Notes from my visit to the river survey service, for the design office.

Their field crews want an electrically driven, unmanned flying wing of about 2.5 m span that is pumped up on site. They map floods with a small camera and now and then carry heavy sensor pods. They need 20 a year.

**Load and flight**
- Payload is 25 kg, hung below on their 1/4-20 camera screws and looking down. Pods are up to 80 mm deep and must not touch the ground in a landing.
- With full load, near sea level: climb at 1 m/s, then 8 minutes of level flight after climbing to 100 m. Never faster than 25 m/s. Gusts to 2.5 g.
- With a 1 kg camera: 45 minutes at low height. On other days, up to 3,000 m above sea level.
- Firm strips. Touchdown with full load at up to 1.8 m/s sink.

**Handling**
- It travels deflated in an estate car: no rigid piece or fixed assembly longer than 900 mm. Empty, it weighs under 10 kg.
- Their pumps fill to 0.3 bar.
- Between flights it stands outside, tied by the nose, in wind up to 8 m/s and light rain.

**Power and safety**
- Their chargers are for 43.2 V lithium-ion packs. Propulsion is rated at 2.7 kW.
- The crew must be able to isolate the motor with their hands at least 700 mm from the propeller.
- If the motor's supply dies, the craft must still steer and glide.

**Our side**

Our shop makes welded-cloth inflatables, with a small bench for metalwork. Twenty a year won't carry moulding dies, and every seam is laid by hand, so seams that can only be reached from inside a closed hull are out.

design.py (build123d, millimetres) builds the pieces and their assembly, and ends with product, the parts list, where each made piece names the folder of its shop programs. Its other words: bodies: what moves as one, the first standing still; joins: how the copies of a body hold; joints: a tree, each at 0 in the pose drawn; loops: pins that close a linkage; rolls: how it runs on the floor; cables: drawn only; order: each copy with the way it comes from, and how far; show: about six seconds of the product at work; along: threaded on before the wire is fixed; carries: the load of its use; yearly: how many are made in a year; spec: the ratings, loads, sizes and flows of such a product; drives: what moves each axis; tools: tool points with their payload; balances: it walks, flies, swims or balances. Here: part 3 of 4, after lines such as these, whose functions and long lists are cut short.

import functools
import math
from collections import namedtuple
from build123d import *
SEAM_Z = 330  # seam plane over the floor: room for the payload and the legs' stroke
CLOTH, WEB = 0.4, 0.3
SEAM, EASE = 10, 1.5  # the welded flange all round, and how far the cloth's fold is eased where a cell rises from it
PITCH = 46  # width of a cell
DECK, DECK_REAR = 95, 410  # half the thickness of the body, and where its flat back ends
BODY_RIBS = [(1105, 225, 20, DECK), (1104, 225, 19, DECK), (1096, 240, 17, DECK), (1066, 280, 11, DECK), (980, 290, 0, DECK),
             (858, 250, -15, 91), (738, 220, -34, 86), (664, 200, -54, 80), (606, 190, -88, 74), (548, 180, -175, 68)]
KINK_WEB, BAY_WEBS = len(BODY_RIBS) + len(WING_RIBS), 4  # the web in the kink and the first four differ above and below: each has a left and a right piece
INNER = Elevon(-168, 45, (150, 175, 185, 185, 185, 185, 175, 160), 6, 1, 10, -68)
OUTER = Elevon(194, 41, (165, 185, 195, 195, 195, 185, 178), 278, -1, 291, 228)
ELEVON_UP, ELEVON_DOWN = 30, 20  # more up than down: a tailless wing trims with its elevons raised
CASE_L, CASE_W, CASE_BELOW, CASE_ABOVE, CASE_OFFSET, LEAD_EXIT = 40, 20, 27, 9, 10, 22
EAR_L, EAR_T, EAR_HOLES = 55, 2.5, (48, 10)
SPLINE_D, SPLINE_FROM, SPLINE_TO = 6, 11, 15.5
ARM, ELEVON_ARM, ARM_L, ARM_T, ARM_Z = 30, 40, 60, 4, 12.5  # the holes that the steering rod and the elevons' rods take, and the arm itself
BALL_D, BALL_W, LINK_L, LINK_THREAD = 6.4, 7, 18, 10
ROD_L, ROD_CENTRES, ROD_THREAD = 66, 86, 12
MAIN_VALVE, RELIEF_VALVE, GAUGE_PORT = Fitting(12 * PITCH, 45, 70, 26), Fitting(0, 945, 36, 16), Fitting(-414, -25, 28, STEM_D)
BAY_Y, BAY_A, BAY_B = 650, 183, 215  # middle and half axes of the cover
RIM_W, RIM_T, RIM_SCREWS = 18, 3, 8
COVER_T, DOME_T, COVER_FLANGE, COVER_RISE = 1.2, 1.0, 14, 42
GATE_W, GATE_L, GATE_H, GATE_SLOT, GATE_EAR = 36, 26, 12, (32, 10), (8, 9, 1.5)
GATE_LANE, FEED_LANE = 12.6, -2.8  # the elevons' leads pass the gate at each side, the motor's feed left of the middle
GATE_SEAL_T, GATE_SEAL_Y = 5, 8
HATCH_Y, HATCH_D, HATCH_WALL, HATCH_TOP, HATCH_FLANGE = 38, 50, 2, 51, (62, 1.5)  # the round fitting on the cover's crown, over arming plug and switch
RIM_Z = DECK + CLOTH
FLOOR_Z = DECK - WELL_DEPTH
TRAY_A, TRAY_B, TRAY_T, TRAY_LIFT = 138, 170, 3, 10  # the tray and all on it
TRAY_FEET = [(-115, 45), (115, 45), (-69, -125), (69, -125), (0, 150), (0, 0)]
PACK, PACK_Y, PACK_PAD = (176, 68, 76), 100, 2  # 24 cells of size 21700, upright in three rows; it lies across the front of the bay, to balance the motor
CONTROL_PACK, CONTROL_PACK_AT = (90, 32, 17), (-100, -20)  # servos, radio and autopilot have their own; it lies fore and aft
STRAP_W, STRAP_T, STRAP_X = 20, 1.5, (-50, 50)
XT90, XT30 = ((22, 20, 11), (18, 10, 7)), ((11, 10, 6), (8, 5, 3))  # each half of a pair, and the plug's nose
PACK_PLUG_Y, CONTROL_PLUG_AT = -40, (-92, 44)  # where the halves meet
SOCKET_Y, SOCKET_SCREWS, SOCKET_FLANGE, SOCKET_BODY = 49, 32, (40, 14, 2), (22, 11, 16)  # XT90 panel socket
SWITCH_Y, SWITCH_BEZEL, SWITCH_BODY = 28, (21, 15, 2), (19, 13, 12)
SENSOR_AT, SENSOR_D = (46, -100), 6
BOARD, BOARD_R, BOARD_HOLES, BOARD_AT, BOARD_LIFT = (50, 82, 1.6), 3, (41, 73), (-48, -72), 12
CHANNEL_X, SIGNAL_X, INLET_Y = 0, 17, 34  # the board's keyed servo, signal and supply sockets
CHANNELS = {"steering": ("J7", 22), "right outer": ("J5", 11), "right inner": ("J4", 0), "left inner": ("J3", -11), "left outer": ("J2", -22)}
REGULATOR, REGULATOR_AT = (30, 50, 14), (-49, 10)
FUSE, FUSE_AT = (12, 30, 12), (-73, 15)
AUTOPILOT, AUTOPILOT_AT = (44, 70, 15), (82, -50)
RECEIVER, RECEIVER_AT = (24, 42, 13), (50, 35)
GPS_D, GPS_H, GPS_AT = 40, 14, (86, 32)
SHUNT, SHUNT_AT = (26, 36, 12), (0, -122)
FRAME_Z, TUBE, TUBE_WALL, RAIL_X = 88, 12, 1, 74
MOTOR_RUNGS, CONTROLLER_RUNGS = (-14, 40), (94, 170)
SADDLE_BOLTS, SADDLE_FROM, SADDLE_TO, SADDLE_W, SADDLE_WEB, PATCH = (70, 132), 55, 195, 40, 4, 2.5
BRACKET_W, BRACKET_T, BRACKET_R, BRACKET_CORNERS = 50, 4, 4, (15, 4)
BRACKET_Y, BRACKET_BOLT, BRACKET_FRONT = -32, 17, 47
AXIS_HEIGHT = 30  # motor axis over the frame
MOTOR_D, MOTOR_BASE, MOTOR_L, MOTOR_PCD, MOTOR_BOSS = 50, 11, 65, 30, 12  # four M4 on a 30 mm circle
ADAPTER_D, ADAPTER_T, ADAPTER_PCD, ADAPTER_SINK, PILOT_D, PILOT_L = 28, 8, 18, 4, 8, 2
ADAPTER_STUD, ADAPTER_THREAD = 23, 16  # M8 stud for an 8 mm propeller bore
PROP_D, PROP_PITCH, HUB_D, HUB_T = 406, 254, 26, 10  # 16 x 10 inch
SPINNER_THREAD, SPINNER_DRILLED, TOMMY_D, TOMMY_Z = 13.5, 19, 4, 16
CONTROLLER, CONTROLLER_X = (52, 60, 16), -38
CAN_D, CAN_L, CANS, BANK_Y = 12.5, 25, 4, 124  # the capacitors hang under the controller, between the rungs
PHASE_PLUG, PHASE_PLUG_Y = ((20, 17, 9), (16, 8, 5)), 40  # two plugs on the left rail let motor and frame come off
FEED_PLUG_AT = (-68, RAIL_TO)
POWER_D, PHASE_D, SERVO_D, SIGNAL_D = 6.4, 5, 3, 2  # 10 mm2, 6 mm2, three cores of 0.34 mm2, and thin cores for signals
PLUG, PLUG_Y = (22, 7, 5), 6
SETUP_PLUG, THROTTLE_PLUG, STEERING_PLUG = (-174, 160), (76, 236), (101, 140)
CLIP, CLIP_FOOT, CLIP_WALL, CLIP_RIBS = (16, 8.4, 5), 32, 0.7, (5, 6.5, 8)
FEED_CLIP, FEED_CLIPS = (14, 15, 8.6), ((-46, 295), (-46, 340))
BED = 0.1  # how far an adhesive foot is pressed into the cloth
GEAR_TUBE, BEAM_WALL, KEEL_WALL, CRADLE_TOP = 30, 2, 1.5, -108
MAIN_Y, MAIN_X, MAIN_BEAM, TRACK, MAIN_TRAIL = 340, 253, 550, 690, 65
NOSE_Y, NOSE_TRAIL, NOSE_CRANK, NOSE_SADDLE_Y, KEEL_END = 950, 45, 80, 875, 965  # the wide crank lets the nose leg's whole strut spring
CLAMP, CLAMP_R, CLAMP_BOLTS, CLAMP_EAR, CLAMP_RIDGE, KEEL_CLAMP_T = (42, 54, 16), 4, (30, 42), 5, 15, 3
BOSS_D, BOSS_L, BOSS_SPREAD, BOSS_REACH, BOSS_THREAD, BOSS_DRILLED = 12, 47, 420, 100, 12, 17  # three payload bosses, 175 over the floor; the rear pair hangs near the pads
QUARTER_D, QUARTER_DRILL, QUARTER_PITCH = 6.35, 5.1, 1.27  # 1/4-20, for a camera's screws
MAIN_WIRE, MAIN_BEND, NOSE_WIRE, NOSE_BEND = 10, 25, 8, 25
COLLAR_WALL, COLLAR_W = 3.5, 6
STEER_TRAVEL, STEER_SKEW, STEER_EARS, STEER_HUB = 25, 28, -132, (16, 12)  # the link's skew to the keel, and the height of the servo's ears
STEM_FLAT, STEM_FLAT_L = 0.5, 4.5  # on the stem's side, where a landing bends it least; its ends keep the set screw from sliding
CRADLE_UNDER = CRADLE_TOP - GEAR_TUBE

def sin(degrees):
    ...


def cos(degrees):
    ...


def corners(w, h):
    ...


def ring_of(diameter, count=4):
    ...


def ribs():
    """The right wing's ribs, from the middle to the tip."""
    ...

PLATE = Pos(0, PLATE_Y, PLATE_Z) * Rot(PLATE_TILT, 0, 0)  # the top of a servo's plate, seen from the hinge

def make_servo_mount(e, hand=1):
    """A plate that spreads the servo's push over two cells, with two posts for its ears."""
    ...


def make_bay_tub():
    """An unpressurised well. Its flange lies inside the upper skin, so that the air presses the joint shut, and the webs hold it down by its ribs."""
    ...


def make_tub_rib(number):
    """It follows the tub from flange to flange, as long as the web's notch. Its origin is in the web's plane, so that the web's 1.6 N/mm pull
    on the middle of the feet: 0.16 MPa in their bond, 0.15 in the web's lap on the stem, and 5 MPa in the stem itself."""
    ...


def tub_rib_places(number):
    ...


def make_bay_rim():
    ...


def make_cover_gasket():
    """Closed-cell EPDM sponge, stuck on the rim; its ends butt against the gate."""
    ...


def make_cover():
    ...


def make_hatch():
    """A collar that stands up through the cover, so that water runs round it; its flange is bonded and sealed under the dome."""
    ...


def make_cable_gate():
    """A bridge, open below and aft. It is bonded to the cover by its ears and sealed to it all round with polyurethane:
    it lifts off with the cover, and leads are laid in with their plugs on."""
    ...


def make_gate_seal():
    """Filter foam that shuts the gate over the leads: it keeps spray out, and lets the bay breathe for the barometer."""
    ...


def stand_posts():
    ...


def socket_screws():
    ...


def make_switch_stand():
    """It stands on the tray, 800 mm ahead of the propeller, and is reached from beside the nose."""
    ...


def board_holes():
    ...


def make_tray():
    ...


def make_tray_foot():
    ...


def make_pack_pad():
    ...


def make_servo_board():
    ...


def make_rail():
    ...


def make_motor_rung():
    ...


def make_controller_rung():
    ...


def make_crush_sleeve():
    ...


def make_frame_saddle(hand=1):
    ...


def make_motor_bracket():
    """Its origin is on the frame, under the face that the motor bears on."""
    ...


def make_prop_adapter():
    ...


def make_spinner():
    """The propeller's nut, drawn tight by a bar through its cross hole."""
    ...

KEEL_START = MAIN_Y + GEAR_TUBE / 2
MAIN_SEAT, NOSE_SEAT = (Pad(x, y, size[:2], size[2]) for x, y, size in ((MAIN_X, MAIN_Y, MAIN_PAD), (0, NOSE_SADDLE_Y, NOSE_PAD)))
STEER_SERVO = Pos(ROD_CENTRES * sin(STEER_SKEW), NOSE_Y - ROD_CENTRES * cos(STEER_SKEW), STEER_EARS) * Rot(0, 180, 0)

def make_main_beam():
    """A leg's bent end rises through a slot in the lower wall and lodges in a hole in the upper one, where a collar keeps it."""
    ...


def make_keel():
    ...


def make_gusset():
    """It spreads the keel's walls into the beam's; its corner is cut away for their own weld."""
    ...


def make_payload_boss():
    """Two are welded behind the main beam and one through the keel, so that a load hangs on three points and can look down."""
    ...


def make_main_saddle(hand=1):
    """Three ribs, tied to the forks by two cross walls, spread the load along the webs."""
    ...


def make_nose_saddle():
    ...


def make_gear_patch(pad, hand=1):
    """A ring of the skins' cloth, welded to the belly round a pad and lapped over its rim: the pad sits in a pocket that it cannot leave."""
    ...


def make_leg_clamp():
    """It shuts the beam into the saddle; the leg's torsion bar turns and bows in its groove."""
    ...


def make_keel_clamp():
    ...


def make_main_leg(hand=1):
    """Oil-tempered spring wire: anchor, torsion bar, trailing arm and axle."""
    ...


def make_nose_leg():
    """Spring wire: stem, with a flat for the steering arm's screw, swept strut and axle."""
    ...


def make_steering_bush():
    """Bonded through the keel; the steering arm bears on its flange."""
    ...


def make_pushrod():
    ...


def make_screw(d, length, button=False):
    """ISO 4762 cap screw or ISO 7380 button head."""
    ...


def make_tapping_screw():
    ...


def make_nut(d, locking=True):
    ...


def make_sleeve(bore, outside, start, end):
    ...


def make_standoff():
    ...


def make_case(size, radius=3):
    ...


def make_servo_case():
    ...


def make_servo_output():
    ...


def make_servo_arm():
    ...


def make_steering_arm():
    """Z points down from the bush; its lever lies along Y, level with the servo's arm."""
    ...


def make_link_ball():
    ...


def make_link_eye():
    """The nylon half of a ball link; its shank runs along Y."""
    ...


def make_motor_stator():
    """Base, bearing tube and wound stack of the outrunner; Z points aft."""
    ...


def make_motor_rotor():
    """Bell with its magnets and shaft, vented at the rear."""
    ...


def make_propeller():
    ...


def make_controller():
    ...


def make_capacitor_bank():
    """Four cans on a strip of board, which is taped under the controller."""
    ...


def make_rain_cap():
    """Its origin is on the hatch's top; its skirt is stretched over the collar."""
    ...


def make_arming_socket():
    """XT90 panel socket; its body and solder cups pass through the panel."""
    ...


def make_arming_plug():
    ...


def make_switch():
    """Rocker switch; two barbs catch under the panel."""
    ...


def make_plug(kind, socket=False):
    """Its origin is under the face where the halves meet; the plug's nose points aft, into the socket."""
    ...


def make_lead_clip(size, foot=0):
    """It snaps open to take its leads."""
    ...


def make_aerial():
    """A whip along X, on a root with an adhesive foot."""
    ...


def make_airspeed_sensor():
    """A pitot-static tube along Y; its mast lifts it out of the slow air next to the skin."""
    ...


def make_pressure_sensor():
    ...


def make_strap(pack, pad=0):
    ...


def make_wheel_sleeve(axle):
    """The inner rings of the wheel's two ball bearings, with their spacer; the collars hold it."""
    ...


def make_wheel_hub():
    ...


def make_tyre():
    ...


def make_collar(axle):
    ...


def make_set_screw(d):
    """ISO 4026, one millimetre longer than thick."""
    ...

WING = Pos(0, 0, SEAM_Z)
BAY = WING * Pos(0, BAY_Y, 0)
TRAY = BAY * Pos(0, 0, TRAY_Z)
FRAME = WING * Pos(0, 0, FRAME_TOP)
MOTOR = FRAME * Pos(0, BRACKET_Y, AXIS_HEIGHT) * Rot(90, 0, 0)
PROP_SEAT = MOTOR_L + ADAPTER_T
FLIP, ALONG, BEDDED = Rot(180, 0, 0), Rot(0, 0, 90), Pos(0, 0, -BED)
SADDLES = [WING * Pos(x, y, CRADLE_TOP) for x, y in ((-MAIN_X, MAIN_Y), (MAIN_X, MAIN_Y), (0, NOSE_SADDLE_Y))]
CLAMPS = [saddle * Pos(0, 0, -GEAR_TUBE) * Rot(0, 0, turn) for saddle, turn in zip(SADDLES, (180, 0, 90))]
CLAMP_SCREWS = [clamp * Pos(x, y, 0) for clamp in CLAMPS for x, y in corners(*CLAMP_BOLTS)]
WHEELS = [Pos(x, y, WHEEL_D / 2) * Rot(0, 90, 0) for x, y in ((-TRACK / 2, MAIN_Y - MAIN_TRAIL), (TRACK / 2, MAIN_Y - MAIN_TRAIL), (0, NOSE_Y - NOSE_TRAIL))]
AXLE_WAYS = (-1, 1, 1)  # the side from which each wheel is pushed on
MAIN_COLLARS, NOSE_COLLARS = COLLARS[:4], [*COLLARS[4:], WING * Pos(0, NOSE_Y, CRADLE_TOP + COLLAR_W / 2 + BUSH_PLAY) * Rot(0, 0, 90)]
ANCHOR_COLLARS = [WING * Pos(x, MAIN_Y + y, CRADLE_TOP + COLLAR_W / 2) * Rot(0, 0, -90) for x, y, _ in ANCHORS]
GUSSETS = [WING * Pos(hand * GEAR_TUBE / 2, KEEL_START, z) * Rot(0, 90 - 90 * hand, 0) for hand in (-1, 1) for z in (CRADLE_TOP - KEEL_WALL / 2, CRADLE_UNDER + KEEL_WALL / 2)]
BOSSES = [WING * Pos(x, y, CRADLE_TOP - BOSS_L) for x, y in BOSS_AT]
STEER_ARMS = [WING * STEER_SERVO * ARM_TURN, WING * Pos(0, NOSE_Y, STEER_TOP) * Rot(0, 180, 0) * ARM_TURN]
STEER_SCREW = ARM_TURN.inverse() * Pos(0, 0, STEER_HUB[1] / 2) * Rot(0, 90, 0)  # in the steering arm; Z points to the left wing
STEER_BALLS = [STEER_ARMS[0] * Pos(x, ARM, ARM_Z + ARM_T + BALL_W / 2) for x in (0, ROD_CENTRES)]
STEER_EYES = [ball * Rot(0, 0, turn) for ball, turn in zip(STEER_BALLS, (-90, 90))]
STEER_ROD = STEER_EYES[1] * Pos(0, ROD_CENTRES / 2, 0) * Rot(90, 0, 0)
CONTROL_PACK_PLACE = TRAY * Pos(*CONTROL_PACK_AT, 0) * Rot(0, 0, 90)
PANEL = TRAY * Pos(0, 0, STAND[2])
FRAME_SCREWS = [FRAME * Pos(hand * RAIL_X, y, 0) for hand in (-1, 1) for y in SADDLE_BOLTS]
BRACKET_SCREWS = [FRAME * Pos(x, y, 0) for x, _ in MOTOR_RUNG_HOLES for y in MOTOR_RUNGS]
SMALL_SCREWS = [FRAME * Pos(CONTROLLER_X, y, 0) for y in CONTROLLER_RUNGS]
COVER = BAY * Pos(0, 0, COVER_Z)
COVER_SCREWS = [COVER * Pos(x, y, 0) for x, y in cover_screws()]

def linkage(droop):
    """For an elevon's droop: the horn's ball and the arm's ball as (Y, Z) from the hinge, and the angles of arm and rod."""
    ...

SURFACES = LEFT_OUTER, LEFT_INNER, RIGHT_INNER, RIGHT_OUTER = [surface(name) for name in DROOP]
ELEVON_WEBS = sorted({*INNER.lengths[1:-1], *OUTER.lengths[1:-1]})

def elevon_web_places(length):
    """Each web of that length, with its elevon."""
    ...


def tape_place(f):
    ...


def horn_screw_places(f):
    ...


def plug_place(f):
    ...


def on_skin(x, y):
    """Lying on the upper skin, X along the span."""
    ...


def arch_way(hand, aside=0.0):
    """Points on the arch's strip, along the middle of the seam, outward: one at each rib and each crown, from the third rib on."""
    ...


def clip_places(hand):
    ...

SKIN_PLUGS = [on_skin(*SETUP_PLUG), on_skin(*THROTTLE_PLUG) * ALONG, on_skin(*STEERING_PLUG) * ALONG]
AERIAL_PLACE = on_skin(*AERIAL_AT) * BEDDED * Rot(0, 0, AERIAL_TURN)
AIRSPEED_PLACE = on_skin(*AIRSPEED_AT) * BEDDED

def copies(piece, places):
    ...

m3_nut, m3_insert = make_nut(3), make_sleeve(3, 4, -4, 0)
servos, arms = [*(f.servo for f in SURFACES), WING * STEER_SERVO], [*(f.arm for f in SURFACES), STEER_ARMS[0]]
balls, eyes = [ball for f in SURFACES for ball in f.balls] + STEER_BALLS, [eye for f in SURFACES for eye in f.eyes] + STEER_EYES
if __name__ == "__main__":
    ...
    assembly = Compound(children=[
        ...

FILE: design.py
        *copies(make_tapping_screw(), [place for f in SURFACES for place in horn_screw_places(f)]),  # Horn screw
        LEFT_OUTER.hinge * make_servo_mount(OUTER, -1),  # Left outer servo mount-1
        LEFT_INNER.hinge * make_servo_mount(INNER, -1),  # Left inner servo mount-1
        RIGHT_INNER.hinge * make_servo_mount(INNER),  # Right inner servo mount-1
        RIGHT_OUTER.hinge * make_servo_mount(OUTER),  # Right outer servo mount-1
        *copies(make_servo_case(), servos),  # Servo case
        *copies(make_tapping_screw(), [servo * Pos(x, y - CASE_OFFSET, EAR_T) for servo in servos for y, x in corners(*EAR_HOLES)]),  # Servo screw
        *copies(make_servo_output(), arms),  # Servo output
        *copies(make_servo_arm(), arms),  # Servo arm
        *copies(make_screw(3, 6, True), [arm * Pos(0, 0, ARM_Z + ARM_T) for arm in arms]),  # Arm screw
        *copies(make_link_ball(), balls),  # Link ball
        *copies(make_link_eye(), eyes),  # Link eye
        *copies(make_screw(3, 16), [ball * Pos(0, 0, BALL_W / 2) for ball in balls]),  # Link screw
        *copies(m3_nut, [ball * Pos(0, 0, -BALL_W / 2 - ARM_T) * FLIP for ball in balls]),  # Link nut
        *copies(make_pushrod(), [*(f.rod for f in SURFACES), STEER_ROD]),  # Pushrod
        *copies(make_nut(3, False), [eye * Pos(0, LINK_L, 0) * Rot(-90, 0, 0) for eye in eyes]),  # Rod nut
        *copies(make_case(PLUG, 1.5), [*map(plug_place, SURFACES), *SKIN_PLUGS]),  # Lead plug
        *copies(make_lead_clip(CLIP, CLIP_FOOT), clip_places(-1) + clip_places(1)),  # Lead clip
        *copies(make_lead_clip(FEED_CLIP), [on_skin(*at) * BEDDED * ALONG for at in FEED_CLIPS]),  # Feed clip
        AERIAL_PLACE * make_aerial(),  # Aerial-1
        AIRSPEED_PLACE * make_airspeed_sensor(),  # Airspeed sensor-1

        WING * Pos(-RAIL_X, (SADDLE_FROM + SADDLE_TO) / 2, FRAME_Z) * make_frame_saddle(-1),  # Left frame saddle-1
        WING * Pos(RAIL_X, (SADDLE_FROM + SADDLE_TO) / 2, FRAME_Z) * make_frame_saddle(),  # Right frame saddle-1
        *copies(make_sleeve(4, 5, -6, 0), [place * Pos(0, 0, -TUBE) for place in FRAME_SCREWS]),  # Frame insert
        *copies(make_rail(), [FRAME * Pos(hand * RAIL_X, 0, -TUBE / 2) * ALONG for hand in (-1, 1)]),  # Rail
        *copies(make_motor_rung(), [FRAME * Pos(0, y, -TUBE / 2) for y in MOTOR_RUNGS]),  # Motor rung
        *copies(make_controller_rung(), [FRAME * Pos(0, y, -TUBE / 2) for y in CONTROLLER_RUNGS]),  # Controller rung
        *copies(make_crush_sleeve(), FRAME_SCREWS + BRACKET_SCREWS + SMALL_SCREWS),  # Crush sleeve
        *copies(make_screw(4, 20, True), FRAME_SCREWS),  # Frame screw
        FRAME * Pos(0, BRACKET_Y, 0) * make_motor_bracket(),  # Motor bracket-1
        *copies(make_screw(4, 22, True), [place * Pos(0, 0, BRACKET_T) for place in BRACKET_SCREWS]),  # Bracket screw
        *copies(make_nut(4), [place * Pos(0, 0, -TUBE) * FLIP for place in BRACKET_SCREWS]),  # Bracket nut
        MOTOR * make_motor_stator(),  # Motor stator-1
        MOTOR * make_motor_rotor(),  # Motor rotor-1
        *copies(make_screw(4, 10), [MOTOR * Pos(x, y, -BRACKET_T) * FLIP for x, y in ring_of(MOTOR_PCD)]),  # Motor screw
        MOTOR * Pos(0, 0, MOTOR_L) * make_prop_adapter(),  # Propeller adapter-1
        *copies(make_screw(3, 10), [MOTOR * Pos(x, y, PROP_SEAT - ADAPTER_SINK) for x, y in ring_of(ADAPTER_PCD)]),  # Adapter screw
        MOTOR * Pos(0, 0, PROP_SEAT + HUB_T / 2) * make_propeller(),  # Propeller-1
        MOTOR * Pos(0, 0, PROP_SEAT + HUB_T) * make_sleeve(8.4, 16, 0, 1.6),  # Propeller washer-1
        MOTOR * Pos(0, 0, PROP_SEAT + HUB_T + 1.6) * make_spinner(),  # Spinner-1
        FRAME * Pos(CONTROLLER_X, sum(CONTROLLER_RUNGS) / 2, 0) * make_controller(),  # Speed controller-1
        FRAME * Pos(CONTROLLER_X, BANK_Y, 0) * make_capacitor_bank(),  # Capacitor bank-1
        FRAME * Pos(-RAIL_X, PHASE_PLUG_Y, 0) * make_plug(PHASE_PLUG, socket=True),  # Phase socket-1
        FRAME * Pos(-RAIL_X, PHASE_PLUG_Y, 0) * make_plug(PHASE_PLUG),  # Phase plug-1
        FRAME * Pos(*FEED_PLUG_AT, 0) * make_plug(XT90, socket=True),  # Feed socket-1
        FRAME * Pos(*FEED_PLUG_AT, 0) * make_plug(XT90),  # Feed plug-1
        *copies(make_screw(3, 20, True), [place * Pos(0, 0, 2) for place in SMALL_SCREWS]),  # Fitting screw
        *copies(m3_nut, [place * Pos(0, 0, -TUBE) * FLIP for place in SMALL_SCREWS]),  # Fitting nut

        BAY * Pos(0, 0, DECK) * make_bay_tub(),  # Bay tub-1
        *copies(make_tub_rib(1), tub_rib_places(1)),  # Tub rib 1
        *copies(make_tub_rib(2), tub_rib_places(2)),  # Tub rib 2
        *copies(make_tub_rib(3), tub_rib_places(3)),  # Tub rib 3
        *copies(make_tub_rib(4), tub_rib_places(4)),  # Tub rib 4
        BAY * Pos(0, 0, RIM_Z) * make_bay_rim(),  # Bay rim-1
        *copies(m3_insert, COVER_SCREWS),  # Rim insert
        BAY * Pos(0, GATE_L / 2 + 1 - BAY_B, RIM_Z + RIM_T) * make_cable_gate(),  # Cable gate-1
        BAY * Pos(0, GATE_SEAL_Y + GATE_SEAL_T / 2 - BAY_B, RIM_Z + RIM_T) * Rot(90, 0, 0) * make_gate_seal(),  # Gate seal-1
        BAY * Pos(0, 0, RIM_Z + RIM_T) * make_cover_gasket(),  # Cover gasket-1
        COVER * make_cover(),  # Cover-1
        COVER * Pos(0, HATCH_Y, 0) * make_hatch(),  # Hatch-1
        COVER * Pos(0, HATCH_Y, HATCH_TOP) * make_rain_cap(),  # Rain cap-1
        *copies(make_screw(3, 5, True), [place * Pos(0, 0, COVER_T) for place in COVER_SCREWS]),  # Cover screw
        BAY * Pos(*SENSOR_AT, FLOOR_Z) * make_pressure_sensor(),  # Pressure sensor-1
        *copies(make_tray_foot(), [BAY * Pos(x, y, FLOOR_Z) for x, y in TRAY_FEET]),  # Tray foot
        *copies(m3_insert, [TRAY * Pos(x, y, -TRAY_T) for x, y in TRAY_FEET]),  # Foot insert
        TRAY * Pos(0, 0, -TRAY_T) * make_tray(),  # Tray-1
        *copies(make_screw(3, 8, True), [TRAY * Pos(x, y, 0) for x, y in TRAY_FEET]),  # Tray screw
        TRAY * Pos(0, PACK_Y, 0) * make_pack_pad(),  # Pack pad-1
        TRAY * Pos(0, PACK_Y, PACK_PAD) * make_case(PACK, 4),  # Battery-1
        *copies(make_strap(PACK, PACK_PAD), [TRAY * Pos(x, PACK_Y, -TRAY_T) for x in STRAP_X]),  # Battery strap
        TRAY * Pos(0, PACK_PLUG_Y, 0) * make_plug(XT90, socket=True),  # Pack socket-1
        TRAY * Pos(0, PACK_PLUG_Y, 0) * make_plug(XT90),  # Pack plug-1
        CONTROL_PACK_PLACE * make_case(CONTROL_PACK),  # Control battery-1
        CONTROL_PACK_PLACE * Pos(0, 0, -TRAY_T) * make_strap(CONTROL_PACK),  # Control strap-1
        TRAY * Pos(*CONTROL_PLUG_AT, 0) * Rot(0, 0, 180) * make_plug(XT30, socket=True),  # Control socket-1
        TRAY * Pos(*CONTROL_PLUG_AT, 0) * Rot(0, 0, 180) * make_plug(XT30),  # Control plug-1
        TRAY * make_switch_stand(),  # Switch stand-1
        *copies(make_tapping_screw(), [TRAY * Pos(x, y, -TRAY_T) * FLIP for x, y in stand_posts()]),  # Stand screw
        PANEL * Pos(0, SWITCH_Y, 0) * make_switch(),  # Main switch-1
        PANEL * Pos(0, SOCKET_Y, 0) * make_arming_socket(),  # Arming socket-1
        PANEL * Pos(0, SOCKET_Y, SOCKET_FLANGE[2]) * make_arming_plug(),  # Arming plug-1
        *copies(make_tapping_screw(), [PANEL * Pos(x, y, SOCKET_FLANGE[2]) for x, y in socket_screws()]),  # Socket screw
        TRAY * Pos(*FUSE_AT, 0) * make_case(FUSE),  # Regulator fuse-1
        TRAY * Pos(*BOARD_AT, BOARD_LIFT) * make_servo_board(),  # Servo board-1
        *copies(make_standoff(), [TRAY * Pos(x, y, 0) for x, y in board_holes()]),  # Board standoff
        *copies(make_screw(3, 6, True), [TRAY * Pos(x, y, BOARD_LIFT + BOARD[2]) for x, y in board_holes()]),  # Board screw
        *copies(make_screw(3, 8, True), [TRAY * Pos(x, y, -TRAY_T) * FLIP for x, y in board_holes()]),  # Standoff screw
        TRAY * Pos(*REGULATOR_AT, 0) * make_case(REGULATOR),  # Regulator-1
        TRAY * Pos(*AUTOPILOT_AT, 0) * make_case(AUTOPILOT, 6),  # Autopilot-1
        TRAY * Pos(*RECEIVER_AT, 0) * make_case(RECEIVER),  # Receiver-1
        TRAY * Pos(*GPS_AT, 0) * make_case((GPS_D, GPS_D, GPS_H), 12),  # Satellite receiver-1
        TRAY * Pos(*SHUNT_AT, 0) * make_case(SHUNT),  # Power module-1

        SADDLES[0] * make_main_saddle(-1),  # Left gear saddle-1
        SADDLES[1] * make_main_saddle(),  # Right gear saddle-1
        SADDLES[2] * make_nose_saddle(),  # Nose gear saddle-1
        WING * make_gear_patch(MAIN_SEAT, -1),  # Left gear patch-1
        WING * make_gear_patch(MAIN_SEAT),  # Right gear patch-1
        WING * make_gear_patch(NOSE_SEAT),  # Nose gear patch-1
        *copies(make_sleeve(4, 5, -6, 0), [place * FLIP for place in CLAMP_SCREWS]),  # Gear insert
        WING * Pos(0, MAIN_Y, CRADLE_TOP - GEAR_TUBE / 2) * make_main_beam(),  # Main beam-1
        WING * Pos(0, KEEL_START, CRADLE_TOP - GEAR_TUBE / 2) * ALONG * make_keel(),  # Keel-1
        *copies(make_gusset(), GUSSETS),  # Gusset
        *copies(make_payload_boss(), BOSSES),  # Payload boss

        WING * Pos(0, MAIN_Y, 0) * make_main_leg(-1),  # Left main leg-1
        WING * Pos(0, MAIN_Y, 0) * make_main_leg(),  # Right main leg-1
        *copies(make_leg_clamp(), CLAMPS[:2]),  # Leg clamp
        *copies(make_screw(4, 12), [place * Pos(0, 0, -CLAMP_EAR) * FLIP for place in CLAMP_SCREWS[:8]]),  # Clamp screw
        CLAMPS[2] * make_keel_clamp(),  # Keel clamp-1
        *copies(make_screw(4, 10), [place * Pos(0, 0, -KEEL_CLAMP_T) * FLIP for place in CLAMP_SCREWS[8:]]),  # Keel screw
        WING * Pos(0, NOSE_Y, CRADLE_UNDER) * make_steering_bush(),  # Steering bush-1
        WING * Pos(0, NOSE_Y, 0) * make_nose_leg(),  # Nose leg-1
        STEER_ARMS[1] * make_steering_arm(),  # Steering arm-1
        STEER_ARMS[1] * STEER_SCREW * Pos(0, 0, NOSE_WIRE / 2 - STEM_FLAT + 5) * make_set_screw(4),  # Steering screw-1
        *copies(make_wheel_sleeve(MAIN_WIRE), WHEELS[:2]),  # Main wheel sleeve
        WHEELS[2] * make_wheel_sleeve(NOSE_WIRE),  # Nose wheel sleeve-1
        *copies(make_wheel_hub(), WHEELS),  # Wheel hub
        *copies(make_tyre(), WHEELS),  # Tyre
        *copies(make_collar(MAIN_WIRE), MAIN_COLLARS + ANCHOR_COLLARS),  # Collar
        *copies(make_collar(NOSE_WIRE), NOSE_COLLARS),  # Nose collar
        *copies(make_set_screw(3), [collar * Rot(0, 90, 0) * Pos(0, 0, d / 2 + 4) for d, row in ((MAIN_WIRE, MAIN_COLLARS), (NOSE_WIRE, NOSE_COLLARS), (MAIN_WIRE, ANCHOR_COLLARS)) for collar in row]),  # Collar screw
    ])


# ================================================================ Product
def made(material, finish, *names):
    return {name: {"folder": name.lower().replace(" ", "_"), "material": material, "finish": finish} for name in names}


def unit(bought, finish, material, grams, *threads):
    tapped = [{"male": False, "d": d, "pitch": {3: 0.5, 4: 0.7}[d], "from": start, "to": end} for d, start, end in threads]
    return {"bought": bought, "finish": finish, "material": material, "grams": grams, **({"threads": tapped} if tapped else {})}


def run(piece, first, last=None):
    """The names of copies first to last; with one number, of all so many."""
    return [f"{piece}-{k}" for k in (range(first, last + 1) if last else range(1, first + 1))]


def put(names, way, travel):
    return {"put": [names] if isinstance(names, str) else names, "from": [round(v, 4) for v in way], "travel": travel}


def axis(place, way=(0, 0, 1)):
    return tuple((place * Pos(*way)).position - place.position)


def point(place, *at):
    return tuple(round(v, 3) for v in (place * Pos(*(at or (0, 0, 0)))).position)


ABOVE, BELOW, AFT, AHEAD = (0, 0, 1), (0, 0, -1), (0, -1, 0), (0, 1, 0)
SIDES = [f.name.capitalize() for f in SURFACES]
WEBS = [f"Web {number}" for number in range(1, len(ribs()))]
LEFT_WEBS = {f"Web {number}": f"Left web {number}" for number in (*range(1, BAY_WEBS + 1), KINK_WEB)}
ELEVON_WEB_NAMES = [f"{size} elevon web" for size in ("Short", "Middle", "Long")]
YELLOW, WHITE, BLACK = "#f5dc1e fabric", "white plastic", "black plastic"
SERVO = "standard servo 6 V 3 A, metal gears 300:1, 2.5 N m stall, potentiometer, O-ring sealed"
OUTRUNNER = "brushless outrunner motor 5065, 250 rpm/V, 44 V 2700 W, 80 A peak"
WHEEL = "foam wheel 100 mm with two ball bearings"
MAIN_VALVE_NAME, RELIEF_VALVE_NAME = "inflation valve 26 mm with check flap and cap", "relief valve 16 mm, opens at 0.55 bar, with vented cap"
XT90_NAME, XT30_NAME = "XT90 plug and socket, 90 A", "XT30 plug and socket, 30 A"
ARMING_NAME, PHASE_PLUG_NAME = "XT90 panel socket with anti-spark loop plug, 90 A", "three-pole keyed motor plug and socket, 90 A"
TUB_RIB_NAMES = [f"Tub rib {number}" for number in range(1, BAY_WEBS + 1)]

pieces = {
    **made("fabric", YELLOW, "Lower skin", "Upper skin", *WEBS, *LEFT_WEBS.values(), *ELEVON_WEB_NAMES, "Left valve doubler", "Right valve doubler",
           "Left gear patch", "Right gear patch", "Nose gear patch", "Nose strip", "Arch strip",
           *(f"{side} {what}" for side in SIDES for what in ("top skin", "under skin", "hinge tape"))),
    **made("ABS", WHITE, "Bay tub"),
    **made("PA12", WHITE, "Left nose stud", "Right nose stud", "Tray foot", "Switch stand", "Hatch", *TUB_RIB_NAMES,
           *(f"{side} {what}" for side in SIDES for what in ("horn", "servo mount"))),
    **made("PA12", "light grey paint", "Left valve seat", "Right valve seat", "Relief valve seat"),
    **made("PA12", "#f5dc1e paint", "Gauge seat"),
    **made("PA12", "#f5dc1e plastic", "Left frame saddle", "Right frame saddle", "Left gear saddle", "Right gear saddle", "Nose gear saddle",
           *(f"{side} {what} batten" for side in SIDES for what in ("wing", "elevon"))),
    **made("PA12", BLACK, "Cable gate"),
    **made("aluminium 6061-T6", "aluminium", "Rail", "Motor rung", "Controller rung", "Crush sleeve", "Main beam", "Keel", "Gusset", "Leg clamp", "Payload boss", "Propeller adapter", "Spinner"),
    **made("aluminium 5052-H32", "aluminium", "Motor bracket", "Keel clamp"),
    **made("spring steel", "zinc steel", "Left main leg", "Right main leg", "Nose leg"),
    **made("phosphor bronze", "bronze", "Steering bush"),
    **made("stainless steel 304", "stainless steel", "Pushrod"),
    **made("ASA", WHITE, "Bay rim"),
    **made("PC", "clear", "Cover"),
    **made("plywood", "white paint", "Tray"),
    **made("foam", "grey foam", "Pack pad", "Gate seal"),
    **made("foam", "white foam", "Cover gasket"),
    **made("FR4", "green", "Servo board"),
    "Main valve": unit(MAIN_VALVE_NAME, "light grey plastic", "PVC", 16),
    "Main valve cap": unit(MAIN_VALVE_NAME, WHITE, "PVC", 14),
    "Relief valve": unit(RELIEF_VALVE_NAME, "light grey plastic", "PVC", 6),
    "Relief valve cap": unit(RELIEF_VALVE_NAME, WHITE, "PVC", 3),
    "Gauge valve": unit("stem check valve 6 mm with stopper", "#f5dc1e plastic", "PVC", 1.5),
    "Elevon valve": unit("stem check valve 6 mm with stopper and soft flange", WHITE, "PVC", 1.5),
    "Servo case": unit(SERVO, "#5c666e plastic", "PA6-GF30", 62),
    "Servo output": unit(SERVO, "steel", "steel C45", 3, (3, [0, 0, SPLINE_TO], [0, 0, SPLINE_TO - 8])),
    "Servo arm": unit(f"servo arm 25T, {ARM_L} mm", "aluminium", "aluminium 6061-T6", 6),
    "Steering arm": unit(f"nose gear steering arm, bore {NOSE_WIRE}", "aluminium", "aluminium 6061-T6", 8, (4, *(list(point(STEER_SCREW, 0, 0, r)) for r in (STEER_HUB[0] / 2, NOSE_WIRE / 2)))),
    "Link ball": unit("ball link M3", "steel", "stainless steel 304", 0.8),
    "Link eye": unit("ball link M3", WHITE, "PA6", 0.5, (3, [0, LINK_L, 0], [0, LINK_L - LINK_THREAD, 0])),
    "Motor stator": unit(OUTRUNNER, "#2a62c9 paint", "aluminium 6061-T6", 265, *((4, [x, y, 0], [x, y, 8]) for x, y in ring_of(MOTOR_PCD))),
    "Motor rotor": unit(OUTRUNNER, "chrome", "steel C45", 185, *((3, [x, y, MOTOR_L], [x, y, MOTOR_L - 7]) for x, y in ring_of(ADAPTER_PCD))),
    "Propeller": unit("pusher propeller 16 x 10 inch, bore 8", BLACK, "PA6-GF30", 50),
    "Speed controller": unit("brushless speed controller 60 V (14S) 80 A, 100 A peak, splash-proof", "#6a7078 paint", "aluminium 6061-T6", 110),
    "Capacitor bank": unit("low-ESR capacitor bank 63 V, 4 x 470 uF, sealed in shrink sleeve", BLACK, "aluminium 6061-T6", 24),
    "Phase socket": unit(PHASE_PLUG_NAME, BLACK, "PA6", 6),
    "Phase plug": unit(PHASE_PLUG_NAME, BLACK, "PA6", 6),
    "Feed socket": unit(XT90_NAME, "#f5dc1e plastic", "PA6", 7),
    "Feed plug": unit(XT90_NAME, "#f5dc1e plastic", "PA6", 8),
    "Arming socket": unit(ARMING_NAME, "#f5dc1e plastic", "PA6", 9),
    "Arming plug": unit(ARMING_NAME, "#f5dc1e plastic", "PA6", 9),
    "Rain cap": unit(f"push-on cap {HATCH_D} mm with pull tab", "clear", "silicone", 8),
    "Main switch": unit("snap-in rocker switch 12 V 20 A", WHITE, "PA6", 5),
    "Lead plug": unit("three-pole keyed servo plug and socket 6 V 5 A", BLACK, "PA6", 1),
    "Lead clip": unit("self-adhesive cable clip", WHITE, "PA6", 0.2),
    "Feed clip": unit("self-adhesive cable clip, wide", "#f5dc1e plastic", "PA6", 0.5),
    "Aerial": unit("whip aerial 2.4 GHz with adhesive foot", WHITE, "ABS", 2),
    "Airspeed sensor": unit("airspeed sensor 5 V with pitot-static tube and adhesive foot", WHITE, "ABS", 12),
    "Pressure sensor": unit("pressure sensor 5 V, 0 to 1 bar", BLACK, "PVC", 5),
    "Battery": unit("lithium-ion battery 12S2P 43.2 V 10 Ah, 100 A, with protection board and thermistor", "light grey plastic", "PVC", 1780),
    "Battery strap": unit("hook-and-loop strap 20 mm", "light grey fabric", "fabric", 6),
    "Pack socket": unit(XT90_NAME, "#f5dc1e plastic", "PA6", 7),
    "Pack plug": unit(XT90_NAME, "#f5dc1e plastic", "PA6", 8),
    "Control battery": unit("lithium-polymer battery 2S 7.4 V 1.8 Ah 20C with protection board and thermistor", "light grey plastic", "PVC", 95),
    "Control strap": unit("hook-and-loop strap 20 mm, short", "light grey fabric", "fabric", 3),
    "Control socket": unit(XT30_NAME, "#f5dc1e plastic", "PA6", 1),
    "Control plug": unit(XT30_NAME, "#f5dc1e plastic", "PA6", 1),
    "Regulator fuse": unit("in-line blade fuse holder with fuse 32 V 15 A", BLACK, "PA6", 8),
    "Board standoff": unit("hexagon standoff M3 x 12, tapped through", "brass", "brass C360", 2, (3, [0, 0, 0], [0, 0, BOARD_LIFT])),
    "Regulator": unit("step-down regulator 7.4 V to 6 V 10 A, 20 A peak, with a second output of 5 V 3 A", "aluminium", "aluminium 6061-T6", 45),
    "Autopilot": unit("autopilot 5 V with gyros, accelerometers and barometer", WHITE, "ABS", 40),
    "Receiver": unit("radio receiver 2.4 GHz 5 V", "light grey plastic", "ABS", 15),
    "Satellite receiver": unit("satellite receiver 5 V with compass", WHITE, "ABS", 30),
    "Power module": unit("power module 60 V with 80 A slow fuse and shunt", "light grey plastic", "ABS", 35),
    "Main wheel sleeve": unit(WHEEL, "steel", "bearing steel 100Cr6", 10),
    "Nose wheel sleeve": unit(WHEEL, "steel", "bearing steel 100Cr6", 12),
    "Wheel hub": unit(WHEEL, WHITE, "PA6", 30),
    "Tyre": unit(WHEEL, "black foam", "foam", 45),
    **{name: unit(f"shaft collar {d} x {d + 2 * COLLAR_WALL:g} x {COLLAR_W}", "steel", "stainless steel 304", grams, (3, [d / 2 + COLLAR_WALL, 0, 0], [d / 2, 0, 0]))
       for name, d, grams in (("Collar", MAIN_WIRE, 7), ("Nose collar", NOSE_WIRE, 6))},
    **{name: {"bought": standard} for standard, names in {
        "TAPPING 2.9x9.5": ["Servo screw", "Horn screw", "Stand screw", "Socket screw"], "ISO7380 M3x5": ["Cover screw"], "ISO7380 M3x6": ["Arm screw", "Board screw"],
        "ISO7380 M3x8": ["Tray screw", "Standoff screw"], "ISO7380 M3x20": ["Fitting screw"], "ISO7380 M4x20": ["Frame screw"], "ISO7380 M4x22": ["Bracket screw"],
        "ISO4762 M3x10": ["Adapter screw"], "ISO4762 M3x16": ["Link screw"], "ISO4762 M4x10": ["Motor screw", "Keel screw"], "ISO4762 M4x12": ["Clamp screw"],
        "ISO4026 M3x4": ["Collar screw"], "ISO4026 M4x5": ["Steering screw"],
        "ISO10511 M3": ["Link nut", "Fitting nut"], "ISO10511 M4": ["Bracket nut"], "ISO4032 M3": ["Rod nut"], "ISO7089 M8": ["Propeller washer"],
        "INSERT M3x4": ["Rim insert", "Foot insert"], "INSERT M4x6": ["Frame insert", "Gear insert"]}.items() for name in names},
}
pieces["Pushrod"]["threads"] = [{"male": True, "d": 3, "pitch": 0.5, "from": [0, 0, way * ROD_L / 2], "to": [0, 0, way * (ROD_L / 2 - ROD_THREAD)]} for way in (-1, 1)]
pieces["Propeller adapter"]["threads"] = [{"male": True, "d": 8, "pitch": 1.25, "from": [0, 0, ADAPTER_T + ADAPTER_STUD], "to": [0, 0, ADAPTER_T + ADAPTER_STUD - ADAPTER_THREAD]}]
pieces["Payload boss"]["threads"] = [{"male": False, "d": QUARTER_D, "pitch": QUARTER_PITCH, "from": [0, 0, 0], "to": [0, 0, BOSS_THREAD]}]
pieces["Spinner"]["threads"] = [{"male": False, "d": 8, "pitch": 1.25, "from": [0, 0, 0], "to": [0, 0, SPINNER_THREAD]}]

for name, valve in (("Main valve", MAIN_VALVE), ("Relief valve", RELIEF_VALVE)):
    for piece in (name, f"{name} cap"):
        pieces[piece]["threads"] = [{"male": piece == name, "d": valve.bore + 2, "pitch": 1.5, "from": [0, 0, 2], "to": [0, 0, 8]}]

wing_webs = [name for piece in WEBS for name in ([f"{LEFT_WEBS[piece]}-1", f"{piece}-1"] if piece in LEFT_WEBS else run(piece, 2))]
tub_ribs = [name for piece in TUB_RIB_NAMES for name in run(piece, 2)]
bay_webs, free_webs = wing_webs[:len(tub_ribs)], wing_webs[len(tub_ribs):]
rungs = run("Motor rung", 2) + run("Controller rung", 2)
gear_saddles = ["Left gear saddle-1", "Right gear saddle-1", "Nose gear saddle-1"]
gear_patches = ["Left gear patch-1", "Right gear patch-1", "Nose gear patch-1"]
gussets = run("Gusset", len(GUSSETS))
frame_saddles = ["Left frame saddle-1", "Right frame saddle-1"]
doublers = ["Left valve doubler-1", "Right valve doubler-1"]
seats = ["Left valve seat-1", "Right valve seat-1", "Relief valve seat-1", "Gauge seat-1"]
valves = ["Main valve-1", "Main valve-2", "Relief valve-1", "Gauge valve-1"]
studs = ["Left nose stud-1", "Right nose stud-1"]
taped = ["Pack pad-1", "Regulator-1", "Autopilot-1", "Receiver-1", "Satellite receiver-1", "Power module-1", "Regulator fuse-1"]
feet = run("Tray foot", len(TRAY_FEET))
strips, arch_clips = ["Nose strip-1", "Arch strip-1"], run("Lead clip", 2 * len(CLIP_RIBS))
clips = [*run("Feed clip", len(FEED_CLIPS)), "Aerial-1", "Airspeed sensor-1"]
bosses = run("Payload boss", len(BOSSES))
straps = {"Battery strap-1": "Battery-1", "Battery strap-2": "Battery-1", "Control strap-1": "Control battery-1"}

bodies = {"airframe": ["Lower skin-1", "Upper skin-1"], "propeller": ["Motor rotor-1", "Propeller adapter-1", *run("Adapter screw", 4), "Propeller-1", "Propeller washer-1", "Spinner-1"]}
joints = [{"name": "propeller", "type": "hinge", "on": "airframe", "moves": "propeller", "at": point(MOTOR, 0, 0, MOTOR_L / 2), "axis": AFT}]
drives = [{"joint": "propeller", "by": ["Motor stator-1", "Motor rotor-1"], "rated": 2.3, "peak": 3, "speed": 57000, "brake": False}]  # 0.038 N m/A, at 60 and 80 A
loops = []
# Screws without a lock nut, other than the cover's, go in with thread locker
joins = [
    # The cloth's coats are fused between a high-frequency bar and its anvil: the weld is the seal, and no needle pierces the hull.
    ["Upper skin-1", "Lower skin-1", "weld"],
    *([name, skin, "glue"] for name in strips for skin in ("Lower skin-1", "Upper skin-1")),
    *(["Arch strip-1", name, "glue"] for name in arch_clips),
    *([name, skin, "weld"] for name in wing_webs for skin in ("Lower skin-1", "Upper skin-1")),
    *([name, "Upper skin-1", "weld"] for name in doublers),
    *([rib, name, "glue"] for rib, own in zip(tub_ribs, bay_webs) for name in ("Bay tub-1", own)),
    *(["Upper skin-1", name, "glue"] for name in ["Bay tub-1", "Bay rim-1", *seats[2:], *studs, *frame_saddles, *clips]),
    *([seat, name, "glue"] for seat, name in zip(seats, doublers)),
    *([name, "Lower skin-1", "weld"] for name in gear_patches),
    *([saddle, name, "glue"] for saddle, own in zip(gear_saddles, gear_patches) for name in ("Lower skin-1", own)),
    *([valve, seat, "glue"] for valve, seat in zip(valves, seats)),
    *([name, "Bay tub-1", "glue"] for name in ["Pressure sensor-1", *feet]),
    *([name, "Cover-1", "glue"] for name in ("Cable gate-1", "Hatch-1")),
    ["Gate seal-1", "Cable gate-1", "glue"],
    ["Cover gasket-1", "Bay rim-1", "glue"],
    ["Rain cap-1", "Hatch-1", "press"],
    ["Capacitor bank-1", "Speed controller-1", "glue"],
    ["Main switch-1", "Switch stand-1", "snap"],
    ["Arming plug-1", "Arming socket-1", "press"],  # its sprung contacts grip, and a hand pulls it out
    *([name, "Tray-1", "glue"] for name in [*taped, "Pack socket-1", "Control socket-1"]),  # on double-sided foam tape
    *([name, "Rail-1", "glue"] for name in ("Phase socket-1", "Feed socket-1")),  # likewise
    # Each strap is cemented under the tray, so that it stays when the pack is out, and shuts over the pack by hook and loop
    *([strap, name, how] for strap, pack in straps.items() for name, how in (("Tray-1", "glue"), (pack, "tie"))),
    # The knurled inserts are melted in, not pressed cold
    *([name, "Bay rim-1", "press"] for name in run("Rim insert", RIM_SCREWS)),
    *([name, foot, "press"] for name, foot in zip(run("Foot insert", len(feet)), feet)),
    *([name, frame_saddles[k // 2], "press"] for k, name in enumerate(run("Frame insert", 4))),
    *([name, gear_saddles[k // 4], "press"] for k, name in enumerate(run("Gear insert", 12))),
    *([rung, rail, "weld"] for rung in rungs for rail in run("Rail", 2)),
    *([tube, name, "weld"] for tube, names in (("Keel-1", ("Main beam-1", bosses[2], *gussets)), ("Main beam-1", (*bosses[:2], *gussets))) for name in names),
    ["Steering bush-1", "Keel-1", "glue"],
]


def link(number):
    return [f"Link {what}-{number}" for what in ("ball", "screw", "nut")]


def servo_axis(k, name, moved, place, way, swing, balls):
    """Servo k turns its arm, and the rod drives the body moved."""
    servo, rod, front, rear = f"{name} servo", f"{name} rod", 2 * k - 1, 2 * k
    bodies[servo] = [f"Servo output-{k}", f"Servo arm-{k}", f"Arm screw-{k}", *link(front)]
    bodies[rod] = [f"Pushrod-{k}", *run("Link eye", front, rear), *run("Rod nut", front, rear)]
    bodies[moved] += link(rear)
    joints.extend([{"name": servo, "type": "hinge", "on": "airframe", "moves": servo, "at": point(place, 0, 0, CASE_ABOVE), "axis": way, "range": swing},
                   {"name": rod, "type": "hinge", "on": servo, "moves": rod, "at": point(balls[0]), "axis": way}])  # a ball link
    loops.append({"between": [rod, moved], "type": "ball", "at": point(balls[1]), "axis": way})
    drives.append({"joint": servo, "by": [f"Servo case-{k}", f"Servo output-{k}"], "rated": 1.5, "peak": 2.5, "speed": 350, "brake": False})
    joins.append([f"Servo arm-{k}", f"Servo output-{k}", "press"])  # the arm is splined on


def servo_steps(k, shaft, way):
    """The servo comes in from the way that leaves its lead free."""
    return [put([f"Servo case-{k}", f"Servo output-{k}"], way, 50), put(run("Servo screw", 4 * k - 3, 4 * k), shaft, 15), put(f"Servo arm-{k}", shaft, 10), put(f"Arm screw-{k}", shaft, 10)]


def rod_steps(k, name, eyes, shaft):
    front, rear = 2 * k - 1, 2 * k
    ends = [put(names, axis(eye, AFT), 15) for n, eye in zip((front, rear), eyes) for names in (f"Rod nut-{n}", [f"Link eye-{n}", f"Link ball-{n}"])]
    return [{"group": f"{name} rod", "steps": [{"put": [f"Pushrod-{k}"]}, *ends]},
            put(f"@{name} rod", shaft, 15), put(run("Link screw", front, rear), shaft, 20), put(run("Link nut", front, rear), [-v for v in shaft], 8)]


STEERING = len(SURFACES) + 1  # the number of the nose wheel's servo
order = [
    {"put": ["Lower skin-1"]},
    # The bay's webs are cemented to the tub's ribs and rolled down on the open bench, before any skin is on.
    {"group": "tub", "steps": [{"put": ["Bay tub-1"]}, put(tub_ribs, BELOW, 100), put(bay_webs, BELOW, 220)]},
    put("@tub", ABOVE, 220),
    put(free_webs, ABOVE, 220),
    # Pads and their patches go on while the cells are open from above for the anvil, and the doublers on the loose upper skin.
    put(gear_saddles, BELOW, 60),
    put(run("Gear insert", 12), BELOW, 15),
    put(gear_patches, BELOW, 70),
    {"group": "top", "steps": [{"put": ["Upper skin-1"]}, put(doublers, ABOVE, 30)]},
    # The skin is rolled on web by web from the middle outward, the anvil under each row of tabs from its open outer side, and the edge last
    put("@top", ABOVE, 250),
    put("Nose strip-1", AHEAD, 20),
    put("Arch strip-1", AFT, 20),
    {"group": "rim", "steps": [{"put": ["Bay rim-1"]}, put(run("Rim insert", RIM_SCREWS), ABOVE, 10), put("Cover gasket-1", ABOVE, 10)]},
    put("@rim", ABOVE, 20),
    put(seats + studs, ABOVE, 60),
    put(valves, ABOVE, 30),
    put([*run("Main valve cap", 2), "Relief valve cap-1"], ABOVE, 15),
    put(frame_saddles, ABOVE, 60),
    put(run("Frame insert", 4), ABOVE, 15),
    {"group": "nose leg", "steps": [{"put": ["Nose leg-1"]}, put("Steering arm-1", ABOVE, 50), put("Steering screw-1", (-1, 0, 0), 10)]},
    {"group": "cradle", "steps": [{"put": ["Keel-1"]}, put("Main beam-1", AFT, 20), put(gussets, AHEAD, 20), put(bosses, BELOW, 50), put("Steering bush-1", BELOW, 40),
                                  put("@nose leg", BELOW, 50), put("Nose collar-3", ABOVE, 10), put("Collar screw-7", AHEAD, 10),
                                  put(["Left main leg-1", "Right main leg-1"], BELOW, 50), put(run("Collar", 5, 6), ABOVE, 15), put(run("Collar screw", 8, 9), AFT, 10)]},
    put("@cradle", BELOW, 50),
    put([*run("Leg clamp", 2), "Keel clamp-1"], BELOW, 150),
    put(run("Clamp screw", 8) + run("Keel screw", 4), BELOW, 25),
    *servo_steps(STEERING, BELOW, BELOW),
    *rod_steps(STEERING, "steering", STEER_EYES, BELOW),
]

bodies["nose leg"] = ["Nose leg-1", "Steering arm-1", "Steering screw-1", "Nose wheel sleeve-1", *run("Nose collar", 3), *run("Collar screw", 5, 7)]
joints.append({"name": "nose leg", "type": "hinge", "on": "airframe", "moves": "nose leg", "at": point(WING, 0, NOSE_Y, CRADLE_TOP - GEAR_TUBE / 2), "axis": ABOVE})
servo_axis(STEERING, "steering", "nose leg", WING * STEER_SERVO, ABOVE, [-STEER_TRAVEL, STEER_TRAVEL], STEER_BALLS)

collars, sleeves = run("Collar", 4) + run("Nose collar", 2), [*run("Main wheel sleeve", 2), "Nose wheel sleeve-1"]
for k, (name, on) in enumerate((("left wheel", "airframe"), ("right wheel", "airframe"), ("nose wheel", "nose leg"))):
    bodies[name] = [f"Wheel hub-{k + 1}", f"Tyre-{k + 1}"]
    joints.append({"name": name, "type": "hinge", "on": on, "moves": name, "at": point(WHEELS[k]), "axis": (1, 0, 0)})
    order += [put(names, (AXLE_WAYS[k], 0, 0), 50) for names in (collars[2 * k], [sleeves[k], *bodies[name]], collars[2 * k + 1])]
order.append(put(run("Collar screw", 6), AFT, 10))

for k, (f, side) in enumerate(zip(SURFACES, SIDES), 1):
    top, under, tape, horn, mount, fixed, moving = (f"{side} {what}-1" for what in ("top skin", "under skin", "hinge tape", "horn", "servo mount", "wing batten", "elevon batten"))
    webs = [f"{piece}-{n}" for piece, length in zip(ELEVON_WEB_NAMES, ELEVON_WEBS) for n, (owner, _) in enumerate(elevon_web_places(length), 1) if owner is f]
    along, shaft, up, down = axis(f.hinge, (1, 0, 0)), axis(f.servo), axis(f.flap), axis(f.flap, BELOW)
    flap, screws = f"{f.name} elevon", run("Horn screw", 2 * k - 1, 2 * k)
    bodies[flap] = [top, under, *webs, moving, horn, *screws, f"Elevon valve-{k}"]
    servo_axis(k, f.name, flap, f.servo, along, [round(linkage(droop)[2] - linkage(f.droop)[2], 1) for droop in (-ELEVON_UP, ELEVON_DOWN)], f.balls)
    joints.append({"name": flap, "type": "hinge", "on": "airframe", "moves": flap, "at": point(tape_place(f)), "axis": along, "flexes": tape})
    joins += [[top, under, "weld"], *([name, skin, "weld"] for name in webs for skin in (top, under)), [tape, top, "weld"], [tape, "Upper skin-1", "weld"],
              [fixed, "Lower skin-1", "glue"], [moving, under, "glue"], [horn, top, "glue"], [f"Elevon valve-{k}", under, "glue"],
              [mount, "Upper skin-1", "glue"], [f"Lead plug-{k}", tape, "glue"]]
    order += [
        {"group": flap, "steps": [{"put": [under]}, put(webs, up, 40), put(top, up, 40), put(f"Elevon valve-{k}", down, 20)]},
        put(tape, ABOVE, 20), put(f"@{flap}", down, 80), put(fixed, BELOW, 40), put(moving, down, 40), put(horn, up, 40), put(screws, down, 15),
        {"group": f"{f.name} servo", "steps": [{"put": [mount]}, *servo_steps(k, shaft, axis(f.hinge * PLATE))]},
        put(f"@{f.name} servo", ABOVE, 40),
        *rod_steps(k, f.name, f.eyes, shaft)]

order += [
    {"group": "power unit", "steps": [
        {"put": rungs}, put("Rail-1", (-1, 0, 0), 20), put("Rail-2", (1, 0, 0), 20), put(run("Crush sleeve", 10), ABOVE, 15),
        put("Motor bracket-1", ABOVE, 20), put(run("Bracket screw", 4), ABOVE, 25), put(run("Bracket nut", 4), BELOW, 10),
        put(["Motor stator-1", "Motor rotor-1"], AFT, 20), put(run("Motor screw", 4), AHEAD, 12),
        put("Propeller adapter-1", AFT, 10), put(run("Adapter screw", 4), AFT, 20),
        put("Speed controller-1", ABOVE, 20), put(run("Fitting screw", 2), ABOVE, 25), put(run("Fitting nut", 2), BELOW, 10), put("Capacitor bank-1", BELOW, 20),
        put(["Phase socket-1", "Feed socket-1"], ABOVE, 15), put("Phase plug-1", AHEAD, 9)]},
    put("@power unit", ABOVE, 40),
    put(run("Frame screw", 4), ABOVE, 25),
    put("Feed plug-1", AHEAD, 15),
    put(arch_clips + clips + run("Lead plug", len(SURFACES) + len(SKIN_PLUGS)), ABOVE, 20),
    put(["Pressure sensor-1", *feet], ABOVE, 100),
    put(run("Foot insert", len(feet)), ABOVE, 100),
    {"group": "stand", "steps": [{"put": ["Switch stand-1"]}, put(["Main switch-1", "Arming socket-1"], ABOVE, 25), put(run("Socket screw", 2), ABOVE, 15)]},
    {"group": "tray", "steps": [
        {"put": ["Tray-1"]}, put(run("Board standoff", 4), ABOVE, 20), put(run("Standoff screw", 4), BELOW, 15), put(taped, ABOVE, 20),
        put(["Pack socket-1", "Control socket-1"], ABOVE, 20), put("@stand", ABOVE, 20), put(run("Stand screw", 4), BELOW, 15),
        put(["Servo board-1", "Battery-1", "Control battery-1"], ABOVE, 30), put(run("Board screw", 4), ABOVE, 20), {"put": list(straps), "in_place": "tied"},
        {"put": ["Pack plug-1"], "path": [[0, 12, 0], [0, 0, 20]]}, {"put": ["Control plug-1"], "path": [[0, -6, 0], [0, 0, 25]]}]},
    put("@tray", ABOVE, 110),
    put(run("Tray screw", len(feet)), ABOVE, 130),
    {"group": "cover", "steps": [{"put": ["Cover-1"]}, put("Cable gate-1", AFT, 40), put(["Gate seal-1", "Hatch-1"], BELOW, 30)]},
    put("@cover", ABOVE, 50),
    put(run("Cover screw", RIM_SCREWS), ABOVE, 10),
    put("Propeller-1", AFT, 30), put("Propeller washer-1", AFT, 20), put("Spinner-1", AFT, 20),
    put("Arming plug-1", ABOVE, 25), put("Rain cap-1", ABOVE, 25),
]


def lead(d, finish, *points):
    points = [Vector(p) for p in points]
    ways = [(b - a).normalized() for a, b in zip(points, points[1:])]
    ways = [ways[0], *((u + v).normalized() for u, v in zip(ways, ways[1:])), ways[-1]]
    return {"d": d, "finish": finish, "through": [["airframe", [round(v, 2) for v in p], [round(v, 3) for v in way]] for p, way in zip(points, ways)]}


def cores(d, finishes, *points):
    """A lead of two or three cores that lie side by side within the diameter d."""
    path, count = lead(d, finishes[0], *points)["through"], len(finishes)
    core = round(d / (1 + 1 / sin(180 / count)) - 0.05, 1)
    side, runs = Vector(1, 1, 1), [[] for _ in finishes]
    for _, at, way in path:
        side = Vector(way).cross(side).cross(Vector(way)).normalized()
        for spots, (u, v) in zip(runs, ring_of(d - core, count)):
            spots.append(Vector(at) + side * u + Vector(way).cross(side) * v)
    return [lead(core, finish, *spots) for finish, spots in zip(finishes, runs)]


def lying(d, *spots):
    return [point(on_skin(x, y), 0, 0, d / 2 + 0.8) for x, y in spots]


def under_belly(d, *spots):
    return [(x, y, 2 * SEAM_Z - z) for x, y, z in lying(d, *spots)]


def through_gate(x, d, lift=0.0):
    """From inside the bay, up its rear wall and out over the rim."""
    r, y, z = 20, GATE_L + 7 - BAY_B, RIM_Z + RIM_T + d / 2 + 0.3 + lift
    return [*(point(BAY, x, y + r * cos(angle), z - r + r * sin(angle)) for angle in range(0, 91, 15)), *(point(BAY, x, run_on - BAY_B, z) for run_on in (GATE_L / 2, -2))]


def on_tray(at, x, y, z):
    return point(TRAY, at[0] + x, at[1] + y, z)


def in_bay(*spots):
    return [point(TRAY, *spot) for spot in spots]


def on_frame(*spots):
    return [point(FRAME, *spot) for spot in spots]


def plug_end(place, way):
    """The last straight into one end of a lead plug."""
    return [point(place, way * (PLUG[0] / 2 + run_on), 0, PLUG[2] / 2) for run_on in (7, 0)]


def from_board(name, gate):
    """From a servo's own socket to its lane in the gate; a lead from further forward lies higher."""
    y = CHANNELS[name][1]
    k = sum(other < y for _, other in CHANNELS.values())
    high = board_top + 26 + 3 * k
    across = in_bay((gate - 30, -134, high), (gate - 5, -153, high - 6)) if gate > 0 else in_bay((gate - 12, -144, high))
    return [*(on_tray(BOARD_AT, CHANNEL_X, y, board_top + rise) for rise in (0, 14 + 3 * k)), on_tray(BOARD_AT, 4 + 2 * k, y - 18, high), *across, *through_gate(gate, SERVO_D)]


def servo_tail(place):
    return [point(place, 0, -CASE_OFFSET - CASE_L / 2 - run_on, -LEAD_EXIT) for run_on in (0, 6)]


def servo_leads(f):
    """From the board to the plug in the hinge's valley, and the servo's own tail."""
    lane = (SERVO_D / 2 + 0.1) * (1 if f.e is OUTER else -1)  # the outer servo's lead keeps nearer the edge of the arch
    hand, z = f.hand, CLOTH + CLIP[2] / 2 - BED
    at = lambda x, y, h: point(f.hinge, hand * x, y, h)
    back = lying(SERVO_D, *((hand * (x - lane), y - lane * (y > 350)) for x, y in ((26, 414), (74, 398), (124, 368), (137, 300), (137, 220), (137, 150), (137, 100), (137, 65), (140, 40), (147, 22))))
    arch = [point(WING, p.X, p.Y, z) for p in arch_way(hand, lane)[3:]]
    side = PITCH * (len(BODY_RIBS) - 0.5) - SEAM / 2 - lane
    corner = [point(WING, hand * side, y, z) for y in (-215, -275)] + [at(-158 - lane, 10 - 1.5 * lane, z + 1), at(-140, 3.6 - 1.7 * lane, z + 0.5)]
    valley = [at(x, y, z + 0.5) for x, y in ((INNER.plug, 0.6), (-40, 1), (0, PLUG_Y - 1), (60, PLUG_Y - 1), (170, PLUG_Y - 1))] * (f.e is OUTER)
    heel = f.e.servo - f.e.way * LEAD_EXIT
    return [*cores(SERVO_D, [PALE] * 3, *from_board(f.name, hand * (GATE_LANE - lane)), *back, *arch, *corner, *valley, *plug_end(plug_place(f), -hand)),
            *cores(SERVO_D, THREE, *servo_tail(f.servo), at(heel - 4, 20, 30), at(heel - 18, 10, 14), *plug_end(plug_place(f), hand))]


def steering_leads():
    """From the board to a plug beside the frame, and from there round the arch's edge and along the belly."""
    x, edge = STEERING_PLUG[0], ribs()[2].heel - SEAM
    down = [(x, y) for y in (100, 70, 45, 30)]
    return [*cores(SERVO_D, [PALE] * 3, *from_board("steering", 7.6), *lying(SERVO_D, (16, 408), (62, 372), (96, 310), (x, 250), (x, 190)), *plug_end(SKIN_PLUGS[2], 1)),
            *cores(SERVO_D, [PALE] * 3, *plug_end(SKIN_PLUGS[2], -1)[::-1], *lying(SERVO_D, *down), *(point(WING, x, edge + y, z) for y, z in ((4, 9), (-4, 0), (4, -9))),
                   *under_belly(SERVO_D, *down[::-1], (x, 140), (x, 190), (x, 250), (96, 310), (80, 400), (50, 520), (40, 650), (40, 720), (40, 780)), point(WING, 40, 812, -104), *servo_tail(WING * STEER_SERVO)[::-1])]


def feed_lead(way):
    """From the power module, through the gate and two clips to the plug on the frame, and on to the controller."""
    lane, (x, y), (length, high) = way * (POWER_D / 2 + 0.1), FEED_PLUG_AT, XT90[0][1:]
    gate = lane + FEED_LANE
    clipped = [point(on_skin(*at), lane, run_on, FEED_CLIP[2] / 2 - BED) for at in FEED_CLIPS[::-1] for run_on in (FEED_CLIP[0] / 2 + 1, -FEED_CLIP[0] / 2 - 1)]
    return [lead(POWER_D, "#f5dc1e rubber", *(on_tray(SHUNT_AT, gate, -SHUNT[1] / 2 - 22 * sin(angle), 28 - 22 * cos(angle)) for angle in range(0, 91, 15)), *through_gate(gate, POWER_D),
                 *lying(POWER_D + 2, (-12 + lane, 408 - lane / 3), (-37 + lane, 374 - lane / 3)), *clipped, *on_frame(*((x + way * 5, y + length + run_on, high / 2) for run_on in (10, 0)))),
            lead(POWER_D, RED if way < 0 else DARK, *on_frame((x + way * 5, y - length, high / 2), (x + 11 + lane, controller_front, high / 2 + 1)))]


def phase_leads(k):
    """Controller to plug, and socket to motor."""
    x, (length, high), rise = -RAIL_X + (PHASE_D + 1) * (k - 1), PHASE_PLUG[0][1:], (PHASE_D + 0.2) * (k - 1)
    return [lead(PHASE_D, DARK, *on_frame((x + 24, controller_rear, 8), (x + 24, controller_rear - 3, 8), (x, PHASE_PLUG_Y + length + 3, high / 2 + 1), (x, PHASE_PLUG_Y + length, high / 2 + 1))),
            lead(PHASE_D, DARK, *on_frame((x, PHASE_PLUG_Y - length, high / 2 + 1), (x - 1, 8, 8 + k), (-78 + 2 * k, -20, 18 + rise), (-68, -38, 25 + rise), (-48, -42, AXIS_HEIGHT + rise),
                                          (-MOTOR_D / 2, BRACKET_Y - MOTOR_BASE / 2, AXIS_HEIGHT + rise)))]
